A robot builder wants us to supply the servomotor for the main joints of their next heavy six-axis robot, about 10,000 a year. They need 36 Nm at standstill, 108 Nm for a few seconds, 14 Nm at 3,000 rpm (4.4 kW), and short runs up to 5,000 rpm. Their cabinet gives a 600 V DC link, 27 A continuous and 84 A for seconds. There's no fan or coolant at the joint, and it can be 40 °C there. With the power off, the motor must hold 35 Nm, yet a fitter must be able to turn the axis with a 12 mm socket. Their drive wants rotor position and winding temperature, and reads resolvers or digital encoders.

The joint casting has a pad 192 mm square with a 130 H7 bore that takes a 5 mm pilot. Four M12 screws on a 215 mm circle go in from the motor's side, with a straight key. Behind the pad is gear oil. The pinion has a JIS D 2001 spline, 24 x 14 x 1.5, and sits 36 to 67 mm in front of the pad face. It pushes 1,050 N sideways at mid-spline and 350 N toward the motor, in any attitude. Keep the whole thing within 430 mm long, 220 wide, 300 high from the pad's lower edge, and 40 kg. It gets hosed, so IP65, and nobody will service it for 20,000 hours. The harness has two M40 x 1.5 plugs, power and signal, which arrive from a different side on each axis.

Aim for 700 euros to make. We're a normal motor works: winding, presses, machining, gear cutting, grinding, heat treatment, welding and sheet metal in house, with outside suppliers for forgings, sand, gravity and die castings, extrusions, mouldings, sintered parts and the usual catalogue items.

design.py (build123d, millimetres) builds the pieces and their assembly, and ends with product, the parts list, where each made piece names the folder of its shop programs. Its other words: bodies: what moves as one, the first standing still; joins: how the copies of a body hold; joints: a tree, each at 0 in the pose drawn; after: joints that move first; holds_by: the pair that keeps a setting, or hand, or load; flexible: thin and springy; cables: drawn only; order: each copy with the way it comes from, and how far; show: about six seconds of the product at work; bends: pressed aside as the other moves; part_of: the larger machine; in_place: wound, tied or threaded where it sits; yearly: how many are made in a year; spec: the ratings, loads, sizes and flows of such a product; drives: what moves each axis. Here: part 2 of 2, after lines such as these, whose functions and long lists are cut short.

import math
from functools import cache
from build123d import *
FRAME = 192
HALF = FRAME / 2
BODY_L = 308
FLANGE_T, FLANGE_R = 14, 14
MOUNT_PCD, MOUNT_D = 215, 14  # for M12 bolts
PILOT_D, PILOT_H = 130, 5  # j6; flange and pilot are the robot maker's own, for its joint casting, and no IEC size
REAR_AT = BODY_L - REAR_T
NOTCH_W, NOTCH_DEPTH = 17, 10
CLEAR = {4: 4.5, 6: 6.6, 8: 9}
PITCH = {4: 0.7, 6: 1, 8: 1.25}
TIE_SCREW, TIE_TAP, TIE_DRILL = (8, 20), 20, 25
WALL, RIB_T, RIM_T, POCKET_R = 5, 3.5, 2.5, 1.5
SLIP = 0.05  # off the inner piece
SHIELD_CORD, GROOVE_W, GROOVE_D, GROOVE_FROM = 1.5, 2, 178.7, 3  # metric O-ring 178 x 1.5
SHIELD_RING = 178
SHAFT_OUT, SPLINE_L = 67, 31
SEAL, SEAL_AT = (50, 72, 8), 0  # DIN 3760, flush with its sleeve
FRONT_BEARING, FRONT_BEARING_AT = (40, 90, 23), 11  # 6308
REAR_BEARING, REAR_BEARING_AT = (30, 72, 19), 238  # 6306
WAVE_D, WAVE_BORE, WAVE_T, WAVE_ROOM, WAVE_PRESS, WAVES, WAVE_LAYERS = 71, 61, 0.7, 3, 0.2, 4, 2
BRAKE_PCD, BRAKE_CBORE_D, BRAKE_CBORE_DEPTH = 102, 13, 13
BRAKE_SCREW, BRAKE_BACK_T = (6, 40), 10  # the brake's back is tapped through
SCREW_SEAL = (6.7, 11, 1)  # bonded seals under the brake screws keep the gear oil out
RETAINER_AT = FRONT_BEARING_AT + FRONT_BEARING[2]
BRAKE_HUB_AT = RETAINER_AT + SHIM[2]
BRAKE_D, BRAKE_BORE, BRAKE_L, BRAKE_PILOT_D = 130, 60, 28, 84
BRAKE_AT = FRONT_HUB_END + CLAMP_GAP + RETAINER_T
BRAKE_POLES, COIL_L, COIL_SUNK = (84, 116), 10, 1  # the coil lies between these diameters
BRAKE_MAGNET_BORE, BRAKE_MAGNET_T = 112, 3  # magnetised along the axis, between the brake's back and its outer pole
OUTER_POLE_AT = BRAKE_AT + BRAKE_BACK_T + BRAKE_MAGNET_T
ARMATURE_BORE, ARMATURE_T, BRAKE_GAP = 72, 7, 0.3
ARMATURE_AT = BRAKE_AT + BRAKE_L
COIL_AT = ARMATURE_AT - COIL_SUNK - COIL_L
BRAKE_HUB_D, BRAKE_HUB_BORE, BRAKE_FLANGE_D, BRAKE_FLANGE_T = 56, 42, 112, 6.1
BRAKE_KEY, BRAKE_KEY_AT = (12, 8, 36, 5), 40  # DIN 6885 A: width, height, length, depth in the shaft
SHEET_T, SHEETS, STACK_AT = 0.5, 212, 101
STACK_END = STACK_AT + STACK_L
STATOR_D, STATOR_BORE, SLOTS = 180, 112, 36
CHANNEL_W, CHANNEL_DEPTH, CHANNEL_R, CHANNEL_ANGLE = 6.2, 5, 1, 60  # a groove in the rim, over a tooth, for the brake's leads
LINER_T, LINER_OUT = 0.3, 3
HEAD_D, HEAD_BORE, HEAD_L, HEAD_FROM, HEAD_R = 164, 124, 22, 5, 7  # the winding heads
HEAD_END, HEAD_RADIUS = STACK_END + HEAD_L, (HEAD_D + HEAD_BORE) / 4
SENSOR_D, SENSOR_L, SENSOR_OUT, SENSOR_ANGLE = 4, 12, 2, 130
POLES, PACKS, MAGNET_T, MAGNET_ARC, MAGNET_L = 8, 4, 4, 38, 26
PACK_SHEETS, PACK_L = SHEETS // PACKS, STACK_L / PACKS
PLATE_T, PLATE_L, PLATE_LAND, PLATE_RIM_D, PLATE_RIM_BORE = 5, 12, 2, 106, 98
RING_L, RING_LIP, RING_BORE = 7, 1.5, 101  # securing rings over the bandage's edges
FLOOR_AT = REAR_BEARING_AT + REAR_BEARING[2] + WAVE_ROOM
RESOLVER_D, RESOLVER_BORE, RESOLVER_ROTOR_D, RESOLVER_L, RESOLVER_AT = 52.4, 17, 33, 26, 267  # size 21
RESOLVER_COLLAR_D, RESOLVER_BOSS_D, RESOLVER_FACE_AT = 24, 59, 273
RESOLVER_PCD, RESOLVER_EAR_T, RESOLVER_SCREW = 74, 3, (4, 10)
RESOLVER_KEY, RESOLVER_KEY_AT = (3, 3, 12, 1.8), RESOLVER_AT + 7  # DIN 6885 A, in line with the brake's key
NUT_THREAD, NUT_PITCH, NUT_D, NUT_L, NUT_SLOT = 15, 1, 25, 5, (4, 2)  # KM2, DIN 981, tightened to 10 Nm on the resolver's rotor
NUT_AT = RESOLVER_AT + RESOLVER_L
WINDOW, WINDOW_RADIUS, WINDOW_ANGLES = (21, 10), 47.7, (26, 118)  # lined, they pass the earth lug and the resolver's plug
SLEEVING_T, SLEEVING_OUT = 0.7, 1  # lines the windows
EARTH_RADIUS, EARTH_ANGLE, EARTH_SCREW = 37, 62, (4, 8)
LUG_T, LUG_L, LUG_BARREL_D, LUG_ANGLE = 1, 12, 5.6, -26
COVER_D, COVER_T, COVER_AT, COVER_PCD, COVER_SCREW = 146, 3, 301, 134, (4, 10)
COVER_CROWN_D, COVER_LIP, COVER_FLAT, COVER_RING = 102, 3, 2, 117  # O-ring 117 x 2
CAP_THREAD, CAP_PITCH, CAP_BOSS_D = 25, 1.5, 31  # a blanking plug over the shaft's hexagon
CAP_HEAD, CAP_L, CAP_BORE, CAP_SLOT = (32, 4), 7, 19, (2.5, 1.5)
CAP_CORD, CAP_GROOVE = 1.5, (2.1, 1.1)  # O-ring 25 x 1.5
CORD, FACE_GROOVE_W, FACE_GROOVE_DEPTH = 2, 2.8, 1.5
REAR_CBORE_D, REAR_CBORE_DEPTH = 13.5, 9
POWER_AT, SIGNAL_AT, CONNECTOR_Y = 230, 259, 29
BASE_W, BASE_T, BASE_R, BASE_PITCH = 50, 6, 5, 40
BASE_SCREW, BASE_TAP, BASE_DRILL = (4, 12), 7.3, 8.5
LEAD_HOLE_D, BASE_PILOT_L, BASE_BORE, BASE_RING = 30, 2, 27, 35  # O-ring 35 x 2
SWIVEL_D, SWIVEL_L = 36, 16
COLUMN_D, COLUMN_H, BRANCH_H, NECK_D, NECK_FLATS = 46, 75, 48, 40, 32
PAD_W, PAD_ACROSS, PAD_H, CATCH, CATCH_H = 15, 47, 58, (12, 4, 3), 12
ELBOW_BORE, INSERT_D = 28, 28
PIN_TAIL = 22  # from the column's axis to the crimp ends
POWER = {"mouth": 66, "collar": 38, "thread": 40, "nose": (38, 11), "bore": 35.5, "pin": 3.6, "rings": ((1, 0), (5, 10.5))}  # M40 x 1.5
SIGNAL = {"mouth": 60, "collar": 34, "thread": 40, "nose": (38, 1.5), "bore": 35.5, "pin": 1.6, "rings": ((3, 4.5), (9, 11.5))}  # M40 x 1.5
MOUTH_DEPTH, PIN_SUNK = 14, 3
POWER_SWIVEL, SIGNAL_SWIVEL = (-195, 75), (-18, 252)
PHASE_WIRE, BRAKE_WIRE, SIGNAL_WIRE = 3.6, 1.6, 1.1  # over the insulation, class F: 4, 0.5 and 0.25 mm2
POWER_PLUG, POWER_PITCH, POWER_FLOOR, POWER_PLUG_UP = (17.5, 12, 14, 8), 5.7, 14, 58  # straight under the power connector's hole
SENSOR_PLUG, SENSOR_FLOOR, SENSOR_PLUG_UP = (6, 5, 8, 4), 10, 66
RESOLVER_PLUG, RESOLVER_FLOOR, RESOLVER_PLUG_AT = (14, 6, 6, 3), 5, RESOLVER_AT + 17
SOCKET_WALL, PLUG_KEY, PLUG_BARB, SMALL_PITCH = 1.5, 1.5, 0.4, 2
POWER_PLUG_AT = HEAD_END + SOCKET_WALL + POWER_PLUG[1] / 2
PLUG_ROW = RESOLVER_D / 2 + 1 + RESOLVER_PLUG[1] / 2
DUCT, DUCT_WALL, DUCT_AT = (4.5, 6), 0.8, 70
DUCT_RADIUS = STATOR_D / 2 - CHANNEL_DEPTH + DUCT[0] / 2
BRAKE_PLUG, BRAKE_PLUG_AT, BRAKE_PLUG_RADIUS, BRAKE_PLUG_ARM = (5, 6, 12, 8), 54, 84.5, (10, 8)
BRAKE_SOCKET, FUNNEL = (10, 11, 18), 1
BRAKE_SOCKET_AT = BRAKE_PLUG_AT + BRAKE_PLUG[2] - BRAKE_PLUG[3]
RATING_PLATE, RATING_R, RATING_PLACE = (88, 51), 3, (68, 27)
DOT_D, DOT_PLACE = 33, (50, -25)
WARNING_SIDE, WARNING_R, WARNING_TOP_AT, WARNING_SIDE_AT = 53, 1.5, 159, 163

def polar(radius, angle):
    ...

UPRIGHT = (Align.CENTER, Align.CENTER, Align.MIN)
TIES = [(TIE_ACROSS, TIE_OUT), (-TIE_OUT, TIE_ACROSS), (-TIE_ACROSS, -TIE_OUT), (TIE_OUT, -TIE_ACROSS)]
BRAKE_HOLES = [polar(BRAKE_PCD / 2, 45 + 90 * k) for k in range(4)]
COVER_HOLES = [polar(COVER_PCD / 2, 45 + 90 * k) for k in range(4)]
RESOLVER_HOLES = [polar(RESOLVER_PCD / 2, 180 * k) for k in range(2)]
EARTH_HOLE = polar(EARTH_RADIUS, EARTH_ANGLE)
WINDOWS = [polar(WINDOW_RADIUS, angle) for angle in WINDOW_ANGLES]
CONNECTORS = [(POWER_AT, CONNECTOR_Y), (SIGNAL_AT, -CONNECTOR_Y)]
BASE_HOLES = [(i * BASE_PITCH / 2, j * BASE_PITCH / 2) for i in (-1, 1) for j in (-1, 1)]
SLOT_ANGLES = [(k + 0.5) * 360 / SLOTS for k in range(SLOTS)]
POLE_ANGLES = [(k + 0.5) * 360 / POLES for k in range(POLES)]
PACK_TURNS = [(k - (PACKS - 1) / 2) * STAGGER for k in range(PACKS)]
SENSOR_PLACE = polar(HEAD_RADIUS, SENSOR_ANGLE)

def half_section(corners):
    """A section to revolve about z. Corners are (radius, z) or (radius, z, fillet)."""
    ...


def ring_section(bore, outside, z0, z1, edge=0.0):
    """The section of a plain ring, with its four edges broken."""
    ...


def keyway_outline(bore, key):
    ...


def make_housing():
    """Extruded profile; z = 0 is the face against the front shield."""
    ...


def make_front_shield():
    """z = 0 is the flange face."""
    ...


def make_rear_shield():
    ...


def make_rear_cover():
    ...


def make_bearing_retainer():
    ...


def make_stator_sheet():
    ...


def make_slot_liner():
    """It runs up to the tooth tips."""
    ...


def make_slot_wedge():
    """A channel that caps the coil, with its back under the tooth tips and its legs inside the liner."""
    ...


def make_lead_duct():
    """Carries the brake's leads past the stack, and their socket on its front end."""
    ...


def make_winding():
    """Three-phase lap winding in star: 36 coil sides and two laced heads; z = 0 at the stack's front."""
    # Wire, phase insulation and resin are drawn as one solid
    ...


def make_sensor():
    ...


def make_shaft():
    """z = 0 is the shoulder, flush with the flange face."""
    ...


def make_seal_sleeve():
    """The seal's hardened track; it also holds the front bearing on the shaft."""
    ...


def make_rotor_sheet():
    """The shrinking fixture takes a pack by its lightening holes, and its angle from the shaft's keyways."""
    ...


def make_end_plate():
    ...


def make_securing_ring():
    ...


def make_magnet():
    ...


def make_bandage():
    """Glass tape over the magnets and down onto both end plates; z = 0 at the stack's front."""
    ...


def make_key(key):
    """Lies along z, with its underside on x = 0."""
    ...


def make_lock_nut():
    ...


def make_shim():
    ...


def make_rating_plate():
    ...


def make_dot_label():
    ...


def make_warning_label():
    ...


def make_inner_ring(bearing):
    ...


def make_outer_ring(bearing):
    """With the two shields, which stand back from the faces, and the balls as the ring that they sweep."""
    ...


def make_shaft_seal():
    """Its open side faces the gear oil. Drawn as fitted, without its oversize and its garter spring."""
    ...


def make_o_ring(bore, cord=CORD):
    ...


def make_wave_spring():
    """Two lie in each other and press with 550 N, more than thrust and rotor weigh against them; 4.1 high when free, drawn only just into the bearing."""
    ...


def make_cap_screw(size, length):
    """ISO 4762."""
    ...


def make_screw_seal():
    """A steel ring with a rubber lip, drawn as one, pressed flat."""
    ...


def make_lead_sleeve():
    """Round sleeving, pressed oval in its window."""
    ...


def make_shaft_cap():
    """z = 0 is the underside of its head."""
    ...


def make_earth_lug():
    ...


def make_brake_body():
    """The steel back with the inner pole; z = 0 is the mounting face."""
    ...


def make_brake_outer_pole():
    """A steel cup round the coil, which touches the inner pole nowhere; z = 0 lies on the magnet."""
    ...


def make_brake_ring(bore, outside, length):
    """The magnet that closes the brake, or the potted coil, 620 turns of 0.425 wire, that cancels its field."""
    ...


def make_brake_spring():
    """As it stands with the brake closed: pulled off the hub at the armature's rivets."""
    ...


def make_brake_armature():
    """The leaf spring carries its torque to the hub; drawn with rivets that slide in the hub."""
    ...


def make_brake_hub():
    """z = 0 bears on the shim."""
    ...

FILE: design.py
def make_brake_plug():
    """On the brake's rim, along +x; z = 0 is the root of its nose."""
    across, wide, length, _ = BRAKE_PLUG
    with BuildPart() as plug:
        with BuildSketch():
            Rectangle(BRAKE_PLUG_RADIUS + across / 2 + 1, BRAKE_PLUG_ARM[0], align=(Align.MIN, Align.CENTER))
            Circle(BRAKE_D / 2, mode=Mode.SUBTRACT)
        extrude(amount=-BRAKE_PLUG_ARM[1])
        with Locations((BRAKE_PLUG_RADIUS, 0)):
            Box(across, wide, length, align=UPRIGHT)
        chamfer(plug.edges().group_by(Axis.Z)[-1], FUNNEL)
    return plug.part


def make_brake_socket():
    """z = 0 is its mouth; its back is bonded round the lead duct. Its contacts float; drawn as one with it."""
    across, wide, _, deep = BRAKE_PLUG
    with BuildPart() as socket:
        Box(*BRAKE_SOCKET, align=UPRIGHT)
        Box(across + 2 * SLIP, wide + 2 * SLIP, deep + 1, align=UPRIGHT, mode=Mode.SUBTRACT)
        chamfer(socket.faces().sort_by(Axis.Z)[0].inner_wires()[0].edges(), FUNNEL)
        with Locations((DUCT_RADIUS - BRAKE_PLUG_RADIUS, 0, DUCT_AT - BRAKE_SOCKET_AT)):
            Box(*DUCT, BRAKE_SOCKET[2], align=UPRIGHT, mode=Mode.SUBTRACT)
    return socket.part


def make_resolver_stator():
    """The key puts its rotor within a degree of the magnets' zero; slots in the two ears give the rest."""
    ear = RESOLVER_FACE_AT - RESOLVER_AT
    with BuildPart() as stator:
        with BuildSketch(Plane.XY.offset(ear)):
            Ellipse(RESOLVER_PCD / 2 + 5, RESOLVER_D / 2 + 1)
            with Locations(*RESOLVER_HOLES):
                SlotCenterToCenter(3, CLEAR[4], rotation=90, mode=Mode.SUBTRACT)
        extrude(amount=RESOLVER_EAR_T)
        Cylinder(RESOLVER_D / 2, RESOLVER_L, align=UPRIGHT)
        Hole(RESOLVER_ROTOR_D / 2 + 0.4)
        with Locations((0, PLUG_ROW, RESOLVER_PLUG_AT - RESOLVER_AT)):
            add(make_socket(RESOLVER_PLUG, RESOLVER_FLOOR))
    return stator.part


def make_resolver_rotor():
    with BuildPart() as rotor:
        revolve(ring_section(RESOLVER_BORE, RESOLVER_ROTOR_D, 0, RESOLVER_L, 0.3), Axis.Z)
        extrude(keyway_outline(RESOLVER_BORE, RESOLVER_KEY), RESOLVER_L, mode=Mode.SUBTRACT)
    return rotor.part


# ---- Bought: plugs and sockets inside

def make_plug(size):
    """z = 0 is its nose. Two cut corners key it, and a barb between them latches."""
    width, thickness, length, _ = size
    back = thickness / 2
    with BuildPart() as plug:
        with BuildSketch() as outline:
            Rectangle(width, thickness)
            chamfer(outline.vertices().group_by(Axis.Y)[-1], PLUG_KEY)
        extrude(amount=length)
        with BuildSketch(Plane.YZ):
            Polygon((back, 0.3), (back + PLUG_BARB, 1.8), (back, 1.8), align=None)
        extrude(amount=width / 6, both=True)
    return plug.part


def make_socket(size, floor):
    """z = 0 is where the plug's nose stands; the leads are crimped in the floor under it."""
    width, thickness, _, deep = size
    with BuildPart() as socket:
        with Locations((0, 0, -floor)):
            Box(width + 2 * SOCKET_WALL, thickness + 2 * SOCKET_WALL, floor + deep, align=UPRIGHT)
        add(make_plug(size), mode=Mode.SUBTRACT)
    return socket.part


# ---- Bought: connectors. They stand along z on the housing's top and open toward -x.

def branch_plane(distance):
    """Across the branch, so far from the column's axis, looking out of the mouth."""
    return Plane((-distance, 0, BRANCH_H), x_dir=(0, 0, 1), z_dir=(-1, 0, 0))


def pin_places(kind):
    """Up and sideways from the branch's axis."""
    return [polar(radius, 360 * k / count) for count, radius in kind["rings"] for k in range(count)]


def make_connector_base():
    groove, side, top = (BASE_RING + CORD) / 2, FACE_GROOVE_W / 2, BASE_T + SWIVEL_L
    with BuildPart() as base:
        with BuildSketch():
            RectangleRounded(BASE_W, BASE_W, BASE_R)
            with Locations(*BASE_HOLES):
                Circle(CLEAR[4] / 2, mode=Mode.SUBTRACT)
        extrude(amount=BASE_T)
        fillet(base.faces().sort_by(Axis.Z)[-1].outer_wire().edges(), 1)
        revolve(half_section([(0, -BASE_PILOT_L), (LEAD_HOLE_D / 2 - 0.1, -BASE_PILOT_L), (LEAD_HOLE_D / 2 - 0.1, 0), (SWIVEL_D / 2, 0), (SWIVEL_D / 2, top - 3),
                              (SWIVEL_D / 2 + 1.5, top - 3), (SWIVEL_D / 2 + 1.5, top), (0, top)]), Axis.Z)
        revolve(ring_section(2 * (groove - side), 2 * (groove + side), 0, FACE_GROOVE_DEPTH), Axis.Z, mode=Mode.SUBTRACT)
        Hole(BASE_BORE / 2)
    return base.part


def barrel_root():
    """The barrel's beaded end, which the elbow's collar is rolled over."""
    r = INSERT_D / 2
    with BuildPart() as root:
        revolve(half_section([(r, 0), (r + 2, 0), (r + 2, -3), (r + 3, -3), (r + 3, -5), (r, -5)]), Axis.Z)
    return root.part


def make_elbow(kind):
    r, swivel, top = COLUMN_D / 2, SWIVEL_D / 2 + SLIP, BASE_T + SWIVEL_L
    collar = kind["collar"]
    with BuildPart() as elbow:
        revolve(half_section([(0, BASE_T), (r, BASE_T), (r, COLUMN_H, 0.8), (0, COLUMN_H)]), Axis.Z)
        # A flat pad down each side, with the window of the swivel's catch, and a rib under the branch
        with BuildSketch(Plane.XY.offset(BASE_T)):
            RectangleRounded(PAD_W, PAD_ACROSS, 0.5)
        extrude(amount=PAD_H - BASE_T)
        with Locations(*[(0, side * PAD_ACROSS / 2, CATCH_H) for side in (1, -1)]):
            Box(*CATCH, mode=Mode.SUBTRACT)
        with BuildSketch(Plane.XZ):
            Polygon((1 - r, BASE_T), (1 - r, BRANCH_H), (-r - 5, BRANCH_H), (-r - 1, BASE_T), align=None)
        extrude(amount=RIB_T, both=True)
        # The branch: its neck has flats that let a driver down to the front screws
        with BuildSketch(branch_plane(0)):
            Circle(NECK_D / 2)
            Rectangle(NECK_D, NECK_FLATS, mode=Mode.INTERSECT)
        extrude(amount=r + 4)
        with BuildSketch(branch_plane(r + 4)):
            Circle(NECK_D / 2 + 1)
        extrude(amount=collar - r - 4)
        with BuildSketch(branch_plane(collar - 5)):
            Circle(r)
        extrude(amount=5)
        fillet(elbow.edges().filter_by(GeomType.CIRCLE).filter_by(lambda e: abs(e.radius - r) < 0.01 and e.arc_center.X < -r), 1.2)
        # The way for the leads
        revolve(half_section([(0, BASE_T), (swivel, BASE_T), (swivel, top - 3 - SLIP), (swivel + 1.5, top - 3 - SLIP), (swivel + 1.5, top + SLIP),
                              (SWIVEL_D / 2, top + SLIP), (SWIVEL_D / 2, COLUMN_H - 3), (0, COLUMN_H - 3)]), Axis.Z, mode=Mode.SUBTRACT)
        with BuildSketch(branch_plane(0)):
            Circle(ELBOW_BORE / 2)
        extrude(amount=collar, mode=Mode.SUBTRACT)
        add(branch_plane(collar).location * barrel_root(), mode=Mode.SUBTRACT)
    return elbow.part


def insert_catch():
    """The bead that clips the insert into the barrel."""
    return ring_section(INSERT_D - 1, INSERT_D + 1.5, 2, 4)


def make_barrel(kind):
    """z = 0 bears on the elbow's collar; the thread takes the cable plug's nut."""
    length, r, (nose_d, nose_l), bore = kind["mouth"] - kind["collar"], kind["thread"] / 2, kind["nose"], kind["bore"] / 2
    with BuildPart() as barrel:
        revolve(half_section([(INSERT_D / 2, 0), (r + 0.5, 0), (r + 0.5, 2.5), (r - 0.6, 2.5), (r - 0.6, 3.5), (r, 4.1), (r, length - nose_l - 0.5),
                              (nose_d / 2, length - nose_l), (nose_d / 2, length - 0.6), (nose_d / 2 - 0.6, length), (bore, length),
                              (bore, length - MOUTH_DEPTH - 2), (INSERT_D / 2, length - MOUTH_DEPTH - 2)]), Axis.Z)
        add(barrel_root())
        revolve(insert_catch(), Axis.Z, mode=Mode.SUBTRACT)
    return barrel.part


def make_insert(kind, sunk):
    """Its keyed sleeve lines the barrel and ends so far inside the mouth."""
    length, bore, tail = kind["mouth"] - kind["collar"], kind["bore"] / 2, PIN_TAIL + 4 - kind["collar"]
    floor = length - MOUTH_DEPTH
    with BuildPart() as insert:
        revolve(half_section([(0, tail), (INSERT_D / 2, tail), (INSERT_D / 2, floor - 2), (bore, floor - 2), (bore, length - sunk),
                              (bore - 1.5, length - sunk), (bore - 1.5, floor), (0, floor)]), Axis.Z)
        with BuildSketch(Plane.XY.offset(floor)):
            with Locations((0, bore - 1.5)):
                Rectangle(2.5, 2)
        extrude(amount=MOUTH_DEPTH - sunk)
        revolve(insert_catch(), Axis.Z)
        with Locations(*[(*place, PIN_TAIL - kind["collar"]) for place in pin_places(kind)]):
            add(make_pin(kind), mode=Mode.SUBTRACT)
    return insert.part


def make_pin(kind):
    """z = 0 is the crimp end, which is bored to suit its lead; the collar latches in the insert."""
    r, length = kind["pin"] / 2, kind["mouth"] - PIN_SUNK - PIN_TAIL
    with BuildPart() as pin:
        revolve(half_section([(0, 0), (r, 0), (r, 10), (r + 0.5, 10), (r + 0.5, 12), (r, 12), (r, length, 0.8 * r), (0, length)]), Axis.Z)
    return pin.part


# ---- Places

AXIS = Location(Plane.YZ.shift_origin((0, 0, HALF)))
BACKWARD = Rot(180, 0, 0)


def station(at, place=(0, 0), turn=0):
    """On the motor's axis, so far behind the flange face; turned about it, then moved across."""
    return AXIS * Rot(0, 0, turn) * Pos(*place, at)


def on_top(at, y, up=0):
    return Location((at, y, FRAME + up))


POWER_PLACE, SIGNAL_PLACE = (on_top(*place) for place in CONNECTORS)
POWER_PLUG_PLACE = Location((POWER_PLUG_AT, CONNECTOR_Y, HALF + POWER_PLUG_UP), (0, 0, -90))
SENSOR_PLUG_PLACE = station(HEAD_END + SENSOR_FLOOR, (-CONNECTOR_Y, SENSOR_PLUG_UP))


def copies(name, count):
    return [f"{name}-{k + 1}" for k in range(count)]


if __name__ == "__main__":
    stator_sheet, rotor_sheet, liner, wedge, magnet = make_stator_sheet(), make_rotor_sheet(), make_slot_liner(), make_slot_wedge(), make_magnet()
    end_plate, securing_ring, warning, base = make_end_plate(), make_securing_ring(), make_warning_label(), make_connector_base()
    tie_screw, brake_screw, base_screw, small_screw = (make_cap_screw(*size) for size in (TIE_SCREW, BRAKE_SCREW, BASE_SCREW, COVER_SCREW))
    shield_ring, base_ring, power_pin, signal_pin = make_o_ring(SHIELD_RING, SHIELD_CORD), make_o_ring(BASE_RING), make_pin(POWER), make_pin(SIGNAL)
    wave_spring, screw_seal, lead_sleeve = make_wave_spring(), make_screw_seal(), make_lead_sleeve()
    groove_middle = GROOVE_FROM + GROOVE_W / 2
    assembly = Compound(children=[
        station(FLANGE_T) * make_housing(),  # Housing-1
        station(0) * make_front_shield(),  # Front shield-1
        station(REAR_AT) * make_rear_shield(),  # Rear shield-1
        station(COVER_AT) * make_rear_cover(),  # Rear cover-1
        station(RETAINER_AT) * make_bearing_retainer(),  # Bearing retainer-1
        *[station(STACK_AT + k * SHEET_T) * stator_sheet for k in range(SHEETS)],  # Stator sheet
        *[station(STACK_AT - LINER_OUT, turn=angle) * liner for angle in SLOT_ANGLES],  # Slot liner
        *[station(STACK_AT - LINER_OUT, turn=angle) * wedge for angle in SLOT_ANGLES],  # Slot wedge
        station(STACK_AT) * make_winding(),  # Winding-1
        station(HEAD_END + SENSOR_OUT - SENSOR_L, SENSOR_PLACE) * make_sensor(),  # Temperature sensor-1
        station(DUCT_AT, (DUCT_RADIUS, 0), CHANNEL_ANGLE) * make_lead_duct(),  # Lead duct-1
        station(BRAKE_SOCKET_AT, (BRAKE_PLUG_RADIUS, 0), CHANNEL_ANGLE) * make_brake_socket(),  # Brake socket-1
        POWER_PLUG_PLACE * make_socket(POWER_PLUG, POWER_FLOOR),  # Power socket-1
        POWER_PLUG_PLACE * make_plug(POWER_PLUG),  # Power plug-1
        SENSOR_PLUG_PLACE * make_socket(SENSOR_PLUG, SENSOR_FLOOR),  # Sensor socket-1
        SENSOR_PLUG_PLACE * make_plug(SENSOR_PLUG),  # Sensor plug-1
        station(0) * make_shaft(),  # Shaft-1
        station(0) * make_seal_sleeve(),  # Seal sleeve-1
        station(RESOLVER_KEY_AT, (RESOLVER_BORE / 2 - RESOLVER_KEY[3], 0)) * make_key(RESOLVER_KEY),  # Resolver key-1
        station(BRAKE_KEY_AT, (BRAKE_HUB_BORE / 2 - BRAKE_KEY[3], 0)) * make_key(BRAKE_KEY),  # Brake key-1
        *[station(STACK_AT + k * SHEET_T, turn=PACK_TURNS[k // PACK_SHEETS]) * rotor_sheet for k in range(SHEETS)],  # Rotor sheet
        station(STACK_AT) * BACKWARD * end_plate,  # End plate-1
        station(STACK_END) * end_plate,  # End plate-2
        station(NUT_AT) * make_lock_nut(),  # Lock nut-1
        *[station(STACK_AT + (k + 0.5) * PACK_L - MAGNET_L / 2, turn=angle + PACK_TURNS[k]) * magnet for k in range(PACKS) for angle in POLE_ANGLES],  # Magnet
        station(STACK_AT) * make_bandage(),  # Bandage-1
        station(STACK_AT - PLATE_L + RING_L) * BACKWARD * securing_ring,  # Securing ring-1
        station(STACK_END + PLATE_L - RING_L) * securing_ring,  # Securing ring-2
        station(FRONT_BEARING_AT) * make_inner_ring(FRONT_BEARING),  # Front bearing inner ring-1
        station(FRONT_BEARING_AT) * make_outer_ring(FRONT_BEARING),  # Front bearing outer ring-1
        station(REAR_BEARING_AT) * make_inner_ring(REAR_BEARING),  # Rear bearing inner ring-1
        station(REAR_BEARING_AT) * make_outer_ring(REAR_BEARING),  # Rear bearing outer ring-1
        *[station(FLOOR_AT - WAVE_ROOM - WAVE_PRESS + k * WAVE_T) * wave_spring for k in range(WAVE_LAYERS)],  # Wave spring
        station(SEAL_AT) * make_shaft_seal(),  # Shaft seal-1
        station(BRAKE_AT) * make_brake_body(),  # Brake body-1
        station(BRAKE_AT + BRAKE_BACK_T) * make_brake_ring(BRAKE_MAGNET_BORE, BRAKE_D, BRAKE_MAGNET_T),  # Brake magnet-1
        station(OUTER_POLE_AT) * make_brake_outer_pole(),  # Brake outer pole-1
        station(COIL_AT) * make_brake_ring(*BRAKE_POLES, COIL_L),  # Brake coil-1
        station(ARMATURE_AT) * make_brake_armature(),  # Brake armature-1
        station(ARMATURE_AT + ARMATURE_T) * make_brake_spring(),  # Brake spring-1
        station(BRAKE_HUB_AT) * make_brake_hub(),  # Brake hub-1
        station(BRAKE_PLUG_AT, turn=CHANNEL_ANGLE) * make_brake_plug(),  # Brake plug-1
        station(RETAINER_AT) * make_shim(),  # Brake shim-1
        station(RESOLVER_AT) * make_resolver_stator(),  # Resolver stator-1
        station(RESOLVER_AT) * make_resolver_rotor(),  # Resolver rotor-1
        station(RESOLVER_PLUG_AT, (0, PLUG_ROW)) * make_plug(RESOLVER_PLUG),  # Resolver plug-1
        *[station(RESOLVER_FACE_AT + RESOLVER_EAR_T, place) * small_screw for place in RESOLVER_HOLES],  # Resolver screw
        station(RESOLVER_FACE_AT, EARTH_HOLE) * Rot(0, 0, LUG_ANGLE) * make_earth_lug(),  # Earth lug-1
        station(RESOLVER_FACE_AT + LUG_T, EARTH_HOLE) * make_cap_screw(*EARTH_SCREW),  # Earth screw-1
        *[station(NOTCH_DEPTH, place) * BACKWARD * tie_screw for place in TIES],  # Flange screw
        *[station(BODY_L - REAR_CBORE_DEPTH, place) * tie_screw for place in TIES],  # Rear shield screw
        *[station(BRAKE_CBORE_DEPTH - PILOT_H, place) * BACKWARD * screw_seal for place in BRAKE_HOLES],  # Screw seal
        *[station(BRAKE_CBORE_DEPTH - PILOT_H - SCREW_SEAL[2], place) * BACKWARD * brake_screw for place in BRAKE_HOLES],  # Brake screw
        *[station(FLOOR_AT - SLEEVING_OUT, (WINDOW_RADIUS, 0), angle) * Rot(0, 0, 90) * lead_sleeve for angle in WINDOW_ANGLES],  # Lead sleeve
        *[station(COVER_AT + COVER_T, place) * small_screw for place in COVER_HOLES],  # Cover screw
        *[station(at) * shield_ring for at in (FLANGE_T + groove_middle, REAR_AT - groove_middle)],  # Shield O-ring
        station(COVER_AT + FACE_GROOVE_DEPTH / 2) * make_o_ring(COVER_RING),  # Cover O-ring-1
        station(BODY_L) * make_shaft_cap(),  # Shaft cap-1
        station(BODY_L + CAP_GROOVE[1] / 2) * make_o_ring(CAP_THREAD, CAP_CORD),  # Cap O-ring-1
        *[on_top(*place, FACE_GROOVE_DEPTH / 2) * base_ring for place in CONNECTORS],  # Connector O-ring
        POWER_PLACE * base,  # Power base-1
        POWER_PLACE * make_elbow(POWER),  # Power elbow-1
        POWER_PLACE * branch_plane(POWER["collar"]).location * make_barrel(POWER),  # Power barrel-1
        POWER_PLACE * branch_plane(POWER["collar"]).location * make_insert(POWER, 0),  # Power insert-1
        *[POWER_PLACE * branch_plane(PIN_TAIL).location * Pos(*place) * power_pin for place in pin_places(POWER)],  # Power pin
        SIGNAL_PLACE * base,  # Signal base-1
        SIGNAL_PLACE * make_elbow(SIGNAL),  # Signal elbow-1
        SIGNAL_PLACE * branch_plane(SIGNAL["collar"]).location * make_barrel(SIGNAL),  # Signal barrel-1
        SIGNAL_PLACE * branch_plane(SIGNAL["collar"]).location * make_insert(SIGNAL, 1),  # Signal insert-1
        *[SIGNAL_PLACE * branch_plane(PIN_TAIL).location * Pos(*place) * signal_pin for place in pin_places(SIGNAL)],  # Signal pin
        *[on_top(at + u, y + v, BASE_T) * base_screw for at, y in CONNECTORS for u, v in BASE_HOLES],  # Connector screw
        on_top(*RATING_PLACE) * make_rating_plate(),  # Rating plate-1
        on_top(*DOT_PLACE) * make_dot_label(),  # Dot label-1
        on_top(WARNING_TOP_AT, 0) * warning,  # Warning label-1
        Location((WARNING_SIDE_AT, -HALF, HALF), (90, 0, 0)) * warning,  # Warning label-2
    ])

BLACK = "#1b1e23 paint"
BRAKE = "permanent-magnet holding brake 24 V 1 A, 41 Nm, with blind-mate plug"
RESOLVER = "hollow-shaft resolver size 21, 7 V 10 kHz, with keyway"
POWER_UNIT = "swivelling angle receptacle M40, 5 + PE pins, 630 V 70 A, with friction detent"
SIGNAL_UNIT = "swivelling angle receptacle M40, 12 pins, 160 V 7 A, with friction detent"
FRONT_UNIT, REAR_UNIT = "ball bearing 6308-2Z C3, polyurea grease for 150 C", "ball bearing 6306-2Z C3, polyurea grease for 150 C"

STATOR_SHEETS, ROTOR_SHEETS = copies("Stator sheet", SHEETS), copies("Rotor sheet", SHEETS)
LINERS, WEDGES, MAGNETS = copies("Slot liner", SLOTS), copies("Slot wedge", SLOTS), copies("Magnet", POLES * PACKS)
ROTOR_PACKS = [ROTOR_SHEETS[k * PACK_SHEETS:(k + 1) * PACK_SHEETS] for k in range(PACKS)]
POWER_HEAD = ["Power elbow-1", "Power barrel-1", "Power insert-1", *copies("Power pin", len(pin_places(POWER)))]
SIGNAL_HEAD = ["Signal elbow-1", "Signal barrel-1", "Signal insert-1", *copies("Signal pin", len(pin_places(SIGNAL)))]
FRONT, REAR, ABOVE = [-1, 0, 0], [1, 0, 0], [0, 0, 1]


def inside(at, place):
    """A point in the motor, so far behind the flange face and off its axis."""
    return [at, place[0], HALF + place[1]]


def lead(d, colour, start, connector, kind, head, pin, behind):
    """From the points of start up through the housing and the swivel, and round the elbow onto a pin's crimp end."""
    (at, y), (up, side), bend = connector, pin_places(kind)[pin], max(3.4 * d, 8)
    x, z = at + behind, FRAME + BRANCH_H + up
    through = [["stator", point, way] for point, way in start] + [
        ["stator", [x, y + side, FRAME - BASE_PILOT_L - 2], ABOVE], [head, [x, y + side, z - bend], ABOVE],
        [head, [x - bend, y + side, z], FRONT], [head, [at - PIN_TAIL, y + side, z], FRONT]]
    return {"d": d, "finish": f"{colour} plastic", "through": through}


def power_pole(row, column):
    """Where a lead leaves the top of the power plug."""
    return inside(POWER_PLUG_AT + (row - 0.5) * POWER_PITCH, (CONNECTOR_Y + column * POWER_PITCH, POWER_PLUG_UP + POWER_PLUG[2])), ABOVE


def fixed_lead(d, colour, *points):
    """A lead that is part of the wound stator."""
    return {"d": d, "finish": f"{colour} plastic", "through": [["stator", point, way] for point, way in points]}


def phase_tail(k, colour):
    """From the winding head into the side of the power socket."""
    (y, z), at, side = polar(HEAD_RADIUS, 94 + 6 * k), HEAD_END + 12.5, CONNECTOR_Y - POWER_PLUG[0] / 2 - SOCKET_WALL
    return fixed_lead(PHASE_WIRE, colour, (inside(HEAD_END, (y, z)), REAR), (inside(at, (y + 7.5, z - 10)), [0, 0.6, -0.8]),
                      (inside(at, (side, POWER_PLUG_UP - 2.5 - 4.5 * k)), [0, 1, 0]))


def brake_tail(side, colour):
    """From the brake's socket through the duct, and over the winding head into the side of the power socket."""
    (y, z), at = polar(DUCT_RADIUS, CHANNEL_ANGLE + 0.7 * side), POWER_PLUG_AT + side * SMALL_PITCH
    wall = CONNECTOR_Y + POWER_PLUG[0] / 2 + SOCKET_WALL
    return fixed_lead(BRAKE_WIRE, colour, *[(inside(x, (y, z)), REAR) for x in (DUCT_AT, STACK_END, HEAD_END - HEAD_R)],
                      (inside(at, (wall + 8, POWER_PLUG_UP + 3)), [0, 0, -1]), (inside(at, (wall, POWER_PLUG_UP - 5)), [0, -1, 0]))


def sensor_tail(side):
    """From the sensor into the side of its socket."""
    (y, z), at, wall = SENSOR_PLACE, HEAD_END + SENSOR_FLOOR - 2 - side, -CONNECTOR_Y - SENSOR_PLUG[0] / 2 - SOCKET_WALL
    return fixed_lead(SIGNAL_WIRE, "brown", (inside(HEAD_END + SENSOR_OUT, (y, z + side)), REAR),
                      (inside(at, (y + 4, z + 5 + side)), [0, 0.6, 0.8]), (inside(at, (wall, SENSOR_PLUG_UP - 1 + side)), [0, 1, 0]))


def phase_lead(column, pin, colour):
    return lead(PHASE_WIRE, colour, [power_pole(0, column)], CONNECTORS[0], POWER, "power head", pin, 1)


def earth_lead(pin):
    (u, v), (y, z), rise = polar(1, LUG_ANGLE), WINDOWS[0], FLOOR_AT - 12
    start = [(inside(RESOLVER_FACE_AT + LUG_BARREL_D / 2, (EARTH_HOLE[0] + LUG_L * u, EARTH_HOLE[1] + LUG_L * v)), [0, u, v]),
             (inside(FLOOR_AT + 1, (y, z)), FRONT), (inside(rise, (y, z + 13)), ABOVE), (inside(rise, (CONNECTOR_Y, POWER_PLUG_UP + 8)), ABOVE)]
    return lead(PHASE_WIRE, "green", start, CONNECTORS[0], POWER, "power head", pin, 10)


def brake_lead(column, pin, colour):
    return lead(BRAKE_WIRE, colour, [power_pole(1, column)], CONNECTORS[0], POWER, "power head", pin, 8)


def resolver_lead(k, pin, colour):
    along, top, row = SMALL_PITCH * (k - 2.5), RESOLVER_PLUG_AT + RESOLVER_PLUG[2], PLUG_ROW
    u, v = polar(along, WINDOW_ANGLES[1] - 90)
    y, z = WINDOWS[1][0] + u, WINDOWS[1][1] + v
    reach = math.hypot(y - along, z - row)
    start = [(inside(top, (along, row)), REAR), (inside(top + 10, ((along + y) / 2, (row + z) / 2)), [0, (y - along) / reach, (z - row) / reach]),
             (inside(top, (y, z)), FRONT), (inside(FLOOR_AT - 1, (y, z)), FRONT), (inside(FLOOR_AT - 8, (y, z + 7)), ABOVE)]
    return lead(SIGNAL_WIRE, colour, start, CONNECTORS[1], SIGNAL, "signal head", pin, 0.6 * pin_places(SIGNAL)[pin][0])


def sensor_lead(pin, side):
    start = [(inside(HEAD_END + SENSOR_FLOOR + SENSOR_PLUG[2], (side * SMALL_PITCH / 2 - CONNECTOR_Y, SENSOR_PLUG_UP)), REAR)]
    return lead(SIGNAL_WIRE, "brown", start, CONNECTORS[1], SIGNAL, "signal head", pin, 0.6 * pin_places(SIGNAL)[pin][0])


def put(names, way, travel):
    return {"put": names if isinstance(names, list) else [names], "from": way, "travel": travel}


def stacked(sheets):
    return [{"put": sheets[:1]}, *[put(sheet, REAR, 5) for sheet in sheets[1:]]]


def cap_screw(size):
    return {"bought": "ISO4762 M{}x{}".format(*size), "finish": "zinc steel"}


product = {
    "name": "Robot axis servomotor, 36 Nm, with brake and resolver",
    "yearly": 10000,
    "part_of": "six-axis industrial robot",
    "pieces": {
        "Housing": {"folder": "housing", "material": "aluminium 6063-T6", "finish": BLACK},
        "Front shield": {"folder": "front_shield", "material": "aluminium A380", "finish": "aluminium"},
        "Rear shield": {"folder": "rear_shield", "material": "aluminium A380", "finish": BLACK},
        "Rear cover": {"folder": "rear_cover", "material": "aluminium A380", "finish": BLACK},
        "Bearing retainer": {"folder": "bearing_retainer", "material": "steel C45", "finish": "steel"},
        "Stator sheet": {"folder": "stator_sheet", "material": "electrical steel M400-50A", "finish": "steel"},
        # The wedges are of polyester faced with aramid, class F
        "Slot wedge": {"folder": "slot_wedge", "material": "PET", "finish": "white plastic"},
        "Lead duct": {"folder": "lead_duct", "material": "phenolic laminate", "finish": "brown plastic"},
        "Shaft": {"folder": "shaft", "material": "alloy steel 42CrMo4", "finish": "steel"},
        "Seal sleeve": {"folder": "seal_sleeve", "material": "bearing steel 100Cr6", "finish": "steel"},
        "Rotor sheet": {"folder": "rotor_sheet", "material": "electrical steel M400-50A", "finish": "steel"},
        "End plate": {"folder": "end_plate", "material": "aluminium 6061-T6", "finish": "aluminium"},
        "Securing ring": {"folder": "securing_ring", "material": "aluminium 6061-T6", "finish": "aluminium"},
        "Rating plate": {"folder": "rating_plate", "material": "PET", "finish": "#e6e6df plastic"},
        "Dot label": {"folder": "dot_label", "material": "PET", "finish": "#e2505f plastic"},
        "Warning label": {"folder": "warning_label", "material": "PET", "finish": "#f2b51c plastic"},
        "Winding": {"bought": "enamelled copper wire, class F, wound as a three-phase motor stator winding, 600 V 27 A", "material": "copper", "finish": "copper", "grams": 3200},
        "Slot liner": {"bought": "folded aramid slot liner 0.3 mm, class F", "material": "aramid paper", "finish": "#e8dfc4 plastic", "grams": 1.5},
        "Temperature sensor": {"bought": "temperature sensor KTY84-130, sleeved", "finish": "white plastic", "grams": 0.3},
        "Magnet": {"bought": "NdFeB arc magnet N38SH, nickel-plated", "material": "NdFeB", "finish": "nickel", "grams": 27},
        "Bandage": {"bought": "glass fibre banding tape with epoxy resin", "material": "glass fibre tape", "finish": "#b9b37e plastic", "grams": 34},

        "Resolver key": {"bought": "parallel key DIN 6885 A 3x3x12", "material": "steel", "finish": "steel", "grams": 0.8},
        "Brake shim": {"bought": "shim ring DIN 988 40x50x0.5", "material": "steel", "finish": "steel", "grams": 2.7},
        "Brake key": {"bought": "parallel key DIN 6885 A 12x8x36", "material": "steel", "finish": "steel", "grams": 25},
        "Lock nut": {"bought": "slotted nut KM2 M15x1", "material": "steel", "finish": "steel", "grams": 10,
                     "threads": [{"male": False, "d": NUT_THREAD, "pitch": NUT_PITCH, "from": [0, 0, 0], "to": [0, 0, NUT_L]}]},
        "Front bearing inner ring": {"bought": FRONT_UNIT, "material": "steel", "finish": "steel", "grams": 210},
        "Front bearing outer ring": {"bought": FRONT_UNIT, "material": "steel", "finish": "steel", "grams": 420},
        "Rear bearing inner ring": {"bought": REAR_UNIT, "material": "steel", "finish": "steel", "grams": 115},
        "Rear bearing outer ring": {"bought": REAR_UNIT, "material": "steel", "finish": "steel", "grams": 235},
        "Wave spring": {"bought": "wave spring washer 71x61x0.7 for bearing 6306, free height 4.1, 275 N at 2.3", "material": "spring steel", "finish": "blackened steel", "grams": 4, "flexible": True},
        "Shaft seal": {"bought": "radial shaft seal DIN 3760 A 50x72x8 FKM", "material": "rubber FKM", "finish": "#1f9c88 rubber", "grams": 28},
        "Screw seal": {"bought": "bonded seal U 6.7x11x1 for M6, FKM lip", "material": "steel", "finish": "zinc steel", "grams": 0.4},
        "Lead sleeve": {"bought": "silicone insulating sleeving 15x0.7, class H, cut to 7", "material": "silicone", "finish": "#b4502d rubber", "grams": 0.3},
        "Shield O-ring": {"bought": f"ORING {SHIELD_RING}x{SHIELD_CORD}", "material": "rubber FKM"},
        "Cover O-ring": {"bought": f"ORING {COVER_RING}x{CORD}", "material": "rubber FKM"},
        "Cap O-ring": {"bought": f"ORING {CAP_THREAD}x{CAP_CORD}", "material": "rubber FKM"},
        "Shaft cap": {"bought": "blanking plug M25x1.5, slotted, IP68", "material": "PA6-GF30", "finish": "black plastic", "grams": 6,
                      "threads": [{"male": True, "d": CAP_THREAD, "pitch": CAP_PITCH, "from": [0, 0, 0], "to": [0, 0, -CAP_L]}]},
        "Connector O-ring": {"bought": f"ORING {BASE_RING}x{CORD}", "material": "rubber FKM"},
        "Brake body": {"bought": BRAKE, "material": "steel", "finish": "zinc steel", "grams": 1140,
                       "threads": [{"male": False, "d": 6, "pitch": PITCH[6], "from": [x, y, 0], "to": [x, y, BRAKE_BACK_T]} for x, y in BRAKE_HOLES]},
        "Brake outer pole": {"bought": BRAKE, "material": "steel", "finish": "zinc steel", "grams": 475},
        "Brake magnet": {"bought": BRAKE, "material": "NdFeB", "finish": "nickel", "grams": 77},
        "Brake coil": {"bought": BRAKE, "material": "copper", "finish": "copper", "grams": 260},
        "Brake spring": {"bought": BRAKE, "material": "spring steel", "finish": "blackened steel", "grams": 16, "flexible": True},
        "Brake armature": {"bought": BRAKE, "material": "steel", "finish": "blackened steel", "grams": 500},
        "Brake hub": {"bought": BRAKE, "material": "steel", "finish": "steel", "grams": 750},
        "Brake plug": {"bought": BRAKE, "material": "PPS-GF40", "finish": "black plastic", "grams": 4},
        "Brake socket": {"bought": "blind-mate crimp socket, 2 poles, floating 1.5 mm, 250 V 5 A, 155 C", "material": "PPS-GF40", "finish": "black plastic", "grams": 3},
        "Power socket": {"bought": "keyed right-angle crimp socket, 6 poles, 630 V 35 A, 155 C", "material": "PPS-GF40", "finish": "black plastic", "grams": 14},
        "Power plug": {"bought": "keyed latching crimp plug, 6 poles, 630 V 35 A, 155 C", "material": "PPS-GF40", "finish": "black plastic", "grams": 8},
        "Sensor socket": {"bought": "keyed right-angle crimp socket, 2 poles, 155 C", "material": "PPS-GF40", "finish": "black plastic", "grams": 1.5},
        "Sensor plug": {"bought": "keyed latching crimp plug, 2 poles, 155 C", "material": "PPS-GF40", "finish": "black plastic", "grams": 0.5},
        "Resolver stator": {"bought": RESOLVER, "material": "steel", "finish": "stainless steel", "grams": 200},
        "Resolver rotor": {"bought": RESOLVER, "material": "steel", "finish": "copper", "grams": 100},
        "Resolver plug": {"bought": "keyed latching crimp plug, 6 poles, 155 C", "material": "PPS-GF40", "finish": "white plastic", "grams": 1},
        "Earth lug": {"bought": "crimp ring terminal M4, 4 mm2, serrated", "material": "copper", "finish": "tin", "grams": 2},
        "Power base": {"bought": POWER_UNIT, "material": "zinc", "finish": BLACK, "grams": 110},
        "Power elbow": {"bought": POWER_UNIT, "material": "zinc", "finish": BLACK, "grams": 290},
        "Power barrel": {"bought": POWER_UNIT, "material": "brass", "finish": "#96917c nickel", "grams": 70},
        "Power insert": {"bought": POWER_UNIT, "material": "PA6", "finish": "#1683b8 plastic", "grams": 25},
        "Power pin": {"bought": POWER_UNIT, "material": "brass", "finish": "gold", "grams": 3.5},
        "Signal base": {"bought": SIGNAL_UNIT, "material": "zinc", "finish": BLACK, "grams": 110},
        "Signal elbow": {"bought": SIGNAL_UNIT, "material": "zinc", "finish": BLACK, "grams": 275},
        "Signal barrel": {"bought": SIGNAL_UNIT, "material": "brass", "finish": "#96917c nickel", "grams": 75},
        "Signal insert": {"bought": SIGNAL_UNIT, "material": "PA6", "finish": "black plastic", "grams": 20},
        "Signal pin": {"bought": SIGNAL_UNIT, "material": "brass", "finish": "gold", "grams": 0.6},
        "Flange screw": cap_screw(TIE_SCREW),
        "Rear shield screw": cap_screw(TIE_SCREW),
        "Brake screw": cap_screw(BRAKE_SCREW),
        "Cover screw": cap_screw(COVER_SCREW),
        "Resolver screw": cap_screw(RESOLVER_SCREW),
        "Earth screw": cap_screw(EARTH_SCREW),
        "Connector screw": {**cap_screw(BASE_SCREW), "finish": "blackened steel"},
    },
    "bodies": {
        "stator": ["Housing-1"],
        "rotor": ["Shaft-1", "Seal sleeve-1", "Resolver key-1", "Brake key-1", *ROTOR_SHEETS, "End plate-1", "End plate-2", "Lock nut-1", *MAGNETS,
                  "Bandage-1", "Securing ring-1", "Securing ring-2", "Front bearing inner ring-1", "Rear bearing inner ring-1", "Brake hub-1",
                  "Brake spring-1", "Brake shim-1", "Resolver rotor-1"],
        "armature": ["Brake armature-1"],
        "power head": POWER_HEAD,
        "signal head": SIGNAL_HEAD,
    },
    "joins": [
        # Every screw and the lock nut are set with thread lock.
        # The sheets stack up under the blanking die, and are baked to packs in their bonding varnish.
        *[[a, b, "glue"] for stack in (STATOR_SHEETS, *ROTOR_PACKS) for a, b in zip(stack, stack[1:])],
        # Shrink fits
        *[[name, "Housing-1", "press"] for name in STATOR_SHEETS],
        *[[name, "Shaft-1", "press"] for name in (*ROTOR_SHEETS, "End plate-1", "End plate-2")],
        # Resin bonds all of the wound stator; the two sockets are also laced to the winding head.
        *[[name, STATOR_SHEETS[SHEETS // 2], "glue"] for name in (*LINERS, "Lead duct-1")],
        *[[name, "Winding-1", "glue"] for name in (*LINERS, *WEDGES, "Temperature sensor-1", "Power socket-1", "Sensor socket-1")],
        ["Brake socket-1", "Lead duct-1", "glue"],
        *[[name, ROTOR_PACKS[k // POLES][PACK_SHEETS // 2], "glue"] for k, name in enumerate(MAGNETS)],
        *[["Bandage-1", name, "glue"] for name in (*MAGNETS, "End plate-1", "End plate-2", "Securing ring-1", "Securing ring-2")],
        *[[name, "Shaft-1", "press"] for name in ("Seal sleeve-1", "Front bearing inner ring-1", "Rear bearing inner ring-1", "Brake hub-1")],
        ["Shaft seal-1", "Front shield-1", "press"],
        ["Resolver plug-1", "Resolver stator-1", "snap"],
        ["Power plug-1", "Power socket-1", "snap"],
        ["Sensor plug-1", "Sensor socket-1", "snap"],
        *[[name, "Rear shield-1", "glue"] for name in copies("Lead sleeve", 2)],
        *[[name, "Brake body-1", "glue"] for name in ("Brake magnet-1", "Brake coil-1", "Brake plug-1")],
        *[[name, "Brake outer pole-1", "glue"] for name in ("Brake magnet-1", "Brake coil-1")],
        *[[name, "Housing-1", "glue"] for name in ("Rating plate-1", "Dot label-1", "Warning label-1", "Warning label-2")],
    ],
    "joints": [
        {"name": "shaft", "type": "hinge", "on": "stator", "moves": "rotor", "at": [0, 0, HALF], "axis": [1, 0, 0], "after": {"brake": BRAKE_GAP}},
        {"name": "brake", "type": "slide", "on": "rotor", "moves": "armature", "at": [ARMATURE_AT, 0, HALF], "axis": [1, 0, 0], "range": [0, BRAKE_GAP],
         "holds_by": ["Brake hub-1", "Brake armature-1"]},
        {"name": "power swivel", "type": "hinge", "on": "stator", "moves": "power head", "at": [*CONNECTORS[0], FRAME + BASE_T], "axis": [0, 0, 1],
         "range": list(POWER_SWIVEL), "after": {"signal swivel": 180}, "holds_by": ["Power base-1", "Power elbow-1"]},
        {"name": "signal swivel", "type": "hinge", "on": "stator", "moves": "signal head", "at": [*CONNECTORS[1], FRAME + BASE_T], "axis": [0, 0, 1],
         "range": list(SIGNAL_SWIVEL), "after": {"power swivel": -90}, "holds_by": ["Signal base-1", "Signal elbow-1"]},
    ],
    "bends": [["Brake spring-1", "Brake armature-1"]],
    "drives": [
        # 1.35 Nm/A, 108 Nm at 84 A. Rated is the 36 Nm at standstill; at the rated 3,000 rpm 14 Nm is left, and 5,000 rpm is the limit
        {"joint": "shaft", "by": ["Winding-1", "Magnet-1"], "rated": 36, "peak": 108, "speed": 18000, "brake": True},
    ],
    # Supplies. Fuses, inverter, brake output with its varistor and stop circuit stand in the robot's cabinet; the stop button drops the brake
    # and cuts the inverter, which also limits the peak current to seconds and trips on the winding's temperature.
    #   Inverter, 600 V link, 27 A at stall, 84 A peak: power pins U, V, W, three 4 mm2 leads, power plug and socket, the winding in star.
    #   Protective earth: the top power pin, a 4 mm2 lead with no plug in it, the ring terminal on bare metal of the rear shield.
    #   Brake output, 24 V 1 A: the two lower power pins, two 0.5 mm2 leads, power plug and socket, the lead duct, the brake's socket and plug, its coil.
    #   Resolver input, 7 V 10 kHz, 50 mA: six signal pins, three pairs (excitation, sine, cosine), the resolver's plug.
    #   Temperature input, 2 mA: two signal pins, one pair, sensor plug and socket, the KTY84 in the rear winding head.
    # Each connector is wired and tested on the bench, with its plugs and its lug crimped on; all of these pass the housing's holes.
    # Signal leads are twisted in pairs. The leads have 25 mm of slack for plugging and swivelling, and those through the rear shield 80 mm,
    # which is drawn back into the well and tied there; drawn straight
    "cables": [
        *[phase_tail(k, colour) for k, colour in enumerate(("brown", "black", "grey"))],
        brake_tail(-1, "red"), brake_tail(1, "blue"), sensor_tail(0.7), sensor_tail(-0.7),
        phase_lead(-1, 5, "brown"), phase_lead(0, 0, "black"), phase_lead(1, 2, "grey"), earth_lead(1),
        brake_lead(1, 3, "red"), brake_lead(-1, 4, "blue"),
        *[resolver_lead(k, pin, colour) for k, (pin, colour) in enumerate(zip((10, 11, 2, 3, 4, 5), ("red", "black", "yellow", "blue", "white", "grey")))],
        sensor_lead(7, 1), sensor_lead(8, -1),
    ],
    "order": [
        {"group": "wound stator", "steps": [
            *stacked(STATOR_SHEETS),
            put(LINERS, REAR, 120),
            put(WEDGES, REAR, 120),
            {"put": ["Winding-1"], "in_place": "wound"},
            put("Lead duct-1", [0, *polar(1, CHANNEL_ANGLE)], 10),
            put("Brake socket-1", FRONT, 15),
            put(["Temperature sensor-1", "Power socket-1", "Sensor socket-1"], REAR, 20)]},
        *[{"group": f"rotor pack {k + 1}", "steps": stacked(pack)} for k, pack in enumerate(ROTOR_PACKS)],
        {"group": "front shield", "steps": [
            {"put": ["Front shield-1"]},
            put("Shield O-ring-1", REAR, 30)]},
        {"group": "rotor", "steps": [
            {"put": ["Shaft-1"]},
            put("End plate-1", REAR, 225),
            *[put(f"@rotor pack {k + 1}", REAR, 215) for k in range(PACKS)],
            put("End plate-2", REAR, 105),
            *[put(MAGNETS[k::POLES], [0, *polar(1, angle)], 15) for k, angle in enumerate(POLE_ANGLES)],
            {"put": ["Bandage-1"], "in_place": "wound"},
            put("Securing ring-1", FRONT, 180),
            put("Securing ring-2", REAR, 100),
            put(["Brake key-1", "Resolver key-1"], [0, 1, 0], 20),
            put(["Brake hub-1", "Brake spring-1", "Brake armature-1", "Brake body-1", "Brake magnet-1", "Brake outer pole-1", "Brake coil-1", "Brake plug-1"], FRONT, 160),
            put("Bearing retainer-1", FRONT, 120),
            put("Brake shim-1", FRONT, 110),
            put(["Front bearing inner ring-1", "Front bearing outer ring-1"], FRONT, 110),
            put("Seal sleeve-1", FRONT, 90),
            put(["Rear bearing inner ring-1", "Rear bearing outer ring-1"], REAR, 75),
            put("@front shield", FRONT, 115),
            put(copies("Screw seal", 4), FRONT, 20),
            put(copies("Brake screw", 4), FRONT, 60),
            put("Shaft seal-1", FRONT, 85)]},
        {"group": "rear shield", "steps": [
            {"put": ["Rear shield-1"]},
            put("Shield O-ring-2", FRONT, 65),
            put(copies("Lead sleeve", 2), REAR, 55),
            *[put(name, FRONT, 30) for name in copies("Wave spring", WAVE_LAYERS)[::-1]]]},
        {"put": ["Housing-1"]},
        put("@wound stator", FRONT, 240),  # into the hot housing, on a mandrel that takes the stack by its bore and slot mouths and clocks it
        # Each connector's plugs go down its hole ahead of it, and are pressed home through the open rear end.
        put(copies("Connector O-ring", 2), ABOVE, 10),
        put("Power plug-1", ABOVE, 45),
        put(["Power base-1", *POWER_HEAD], ABOVE, 20),
        put(copies("Connector screw", 8)[:4], ABOVE, 90),
        {"put": ["Sensor plug-1"], "path": [[16, 0, 0], [0, 0, 40]]},
        put(["Signal base-1", *SIGNAL_HEAD], ABOVE, 90),
        put(copies("Connector screw", 8)[4:], ABOVE, 90),
        put("@rotor", FRONT, 305),  # on a fixture, which keeps the magnets off the bore and the brake's plug in line
        put(copies("Flange screw", 4), FRONT, 40),
        put("@rear shield", REAR, 75),  # the resolver's plug and the earth lug are passed through their windows first
        put(copies("Rear shield screw", 4), REAR, 40),
        put(["Resolver rotor-1", "Resolver stator-1"], REAR, 50),
        put("Lock nut-1", REAR, 30),
        put("Resolver plug-1", REAR, 30),
        put("Earth lug-1", REAR, 40),
        put("Earth screw-1", REAR, 50),
        put(copies("Resolver screw", 2), REAR, 50),  # tightened at the resolver's zero, with the brake open and direct current from U to V
        put("Cover O-ring-1", REAR, 15),
        put("Rear cover-1", REAR, 20),
        put(copies("Cover screw", 4), REAR, 25),
        put("Cap O-ring-1", REAR, 10),
        put("Shaft cap-1", REAR, 20),
        put(["Rating plate-1", "Dot label-1", "Warning label-1"], ABOVE, 10),
        put("Warning label-2", [0, -1, 0], 10),
    ],
    "show": [
        {"move": {"power swivel": -110, "signal swivel": 140}, "seconds": 1},
        {"move": {"power swivel": 0, "signal swivel": 0}, "seconds": 0.8},
        {"move": {"brake": BRAKE_GAP}, "seconds": 0.3},
        {"move": {"shaft": 720}, "seconds": 2.2},
        {"move": {"shaft": 0}, "seconds": 1.6},
        {"move": {"brake": 0}, "seconds": 0.3},
    ],
    "spec": {"grams": 32000, "size": [SHAFT_OUT + BODY_L + CAP_HEAD[1], FRAME, FRAME + COLUMN_H], "volts": 600, "watts": 4400, "ip": 65,
             "mates": [["Front shield-1", f"PCD {MOUNT_PCD}"]],
             "loads": [{"joint": "shaft", "newton_metres": 108}, {"on": "Shaft-1", "newtons": 1050, "way": [0, 0, -1], "at": [SPLINE_L / 2 - SHAFT_OUT, 0, HALF]},
                       {"on": "Shaft-1", "newtons": 350, "way": REAR, "at": [-SHAFT_OUT, 0, HALF]}]},
}
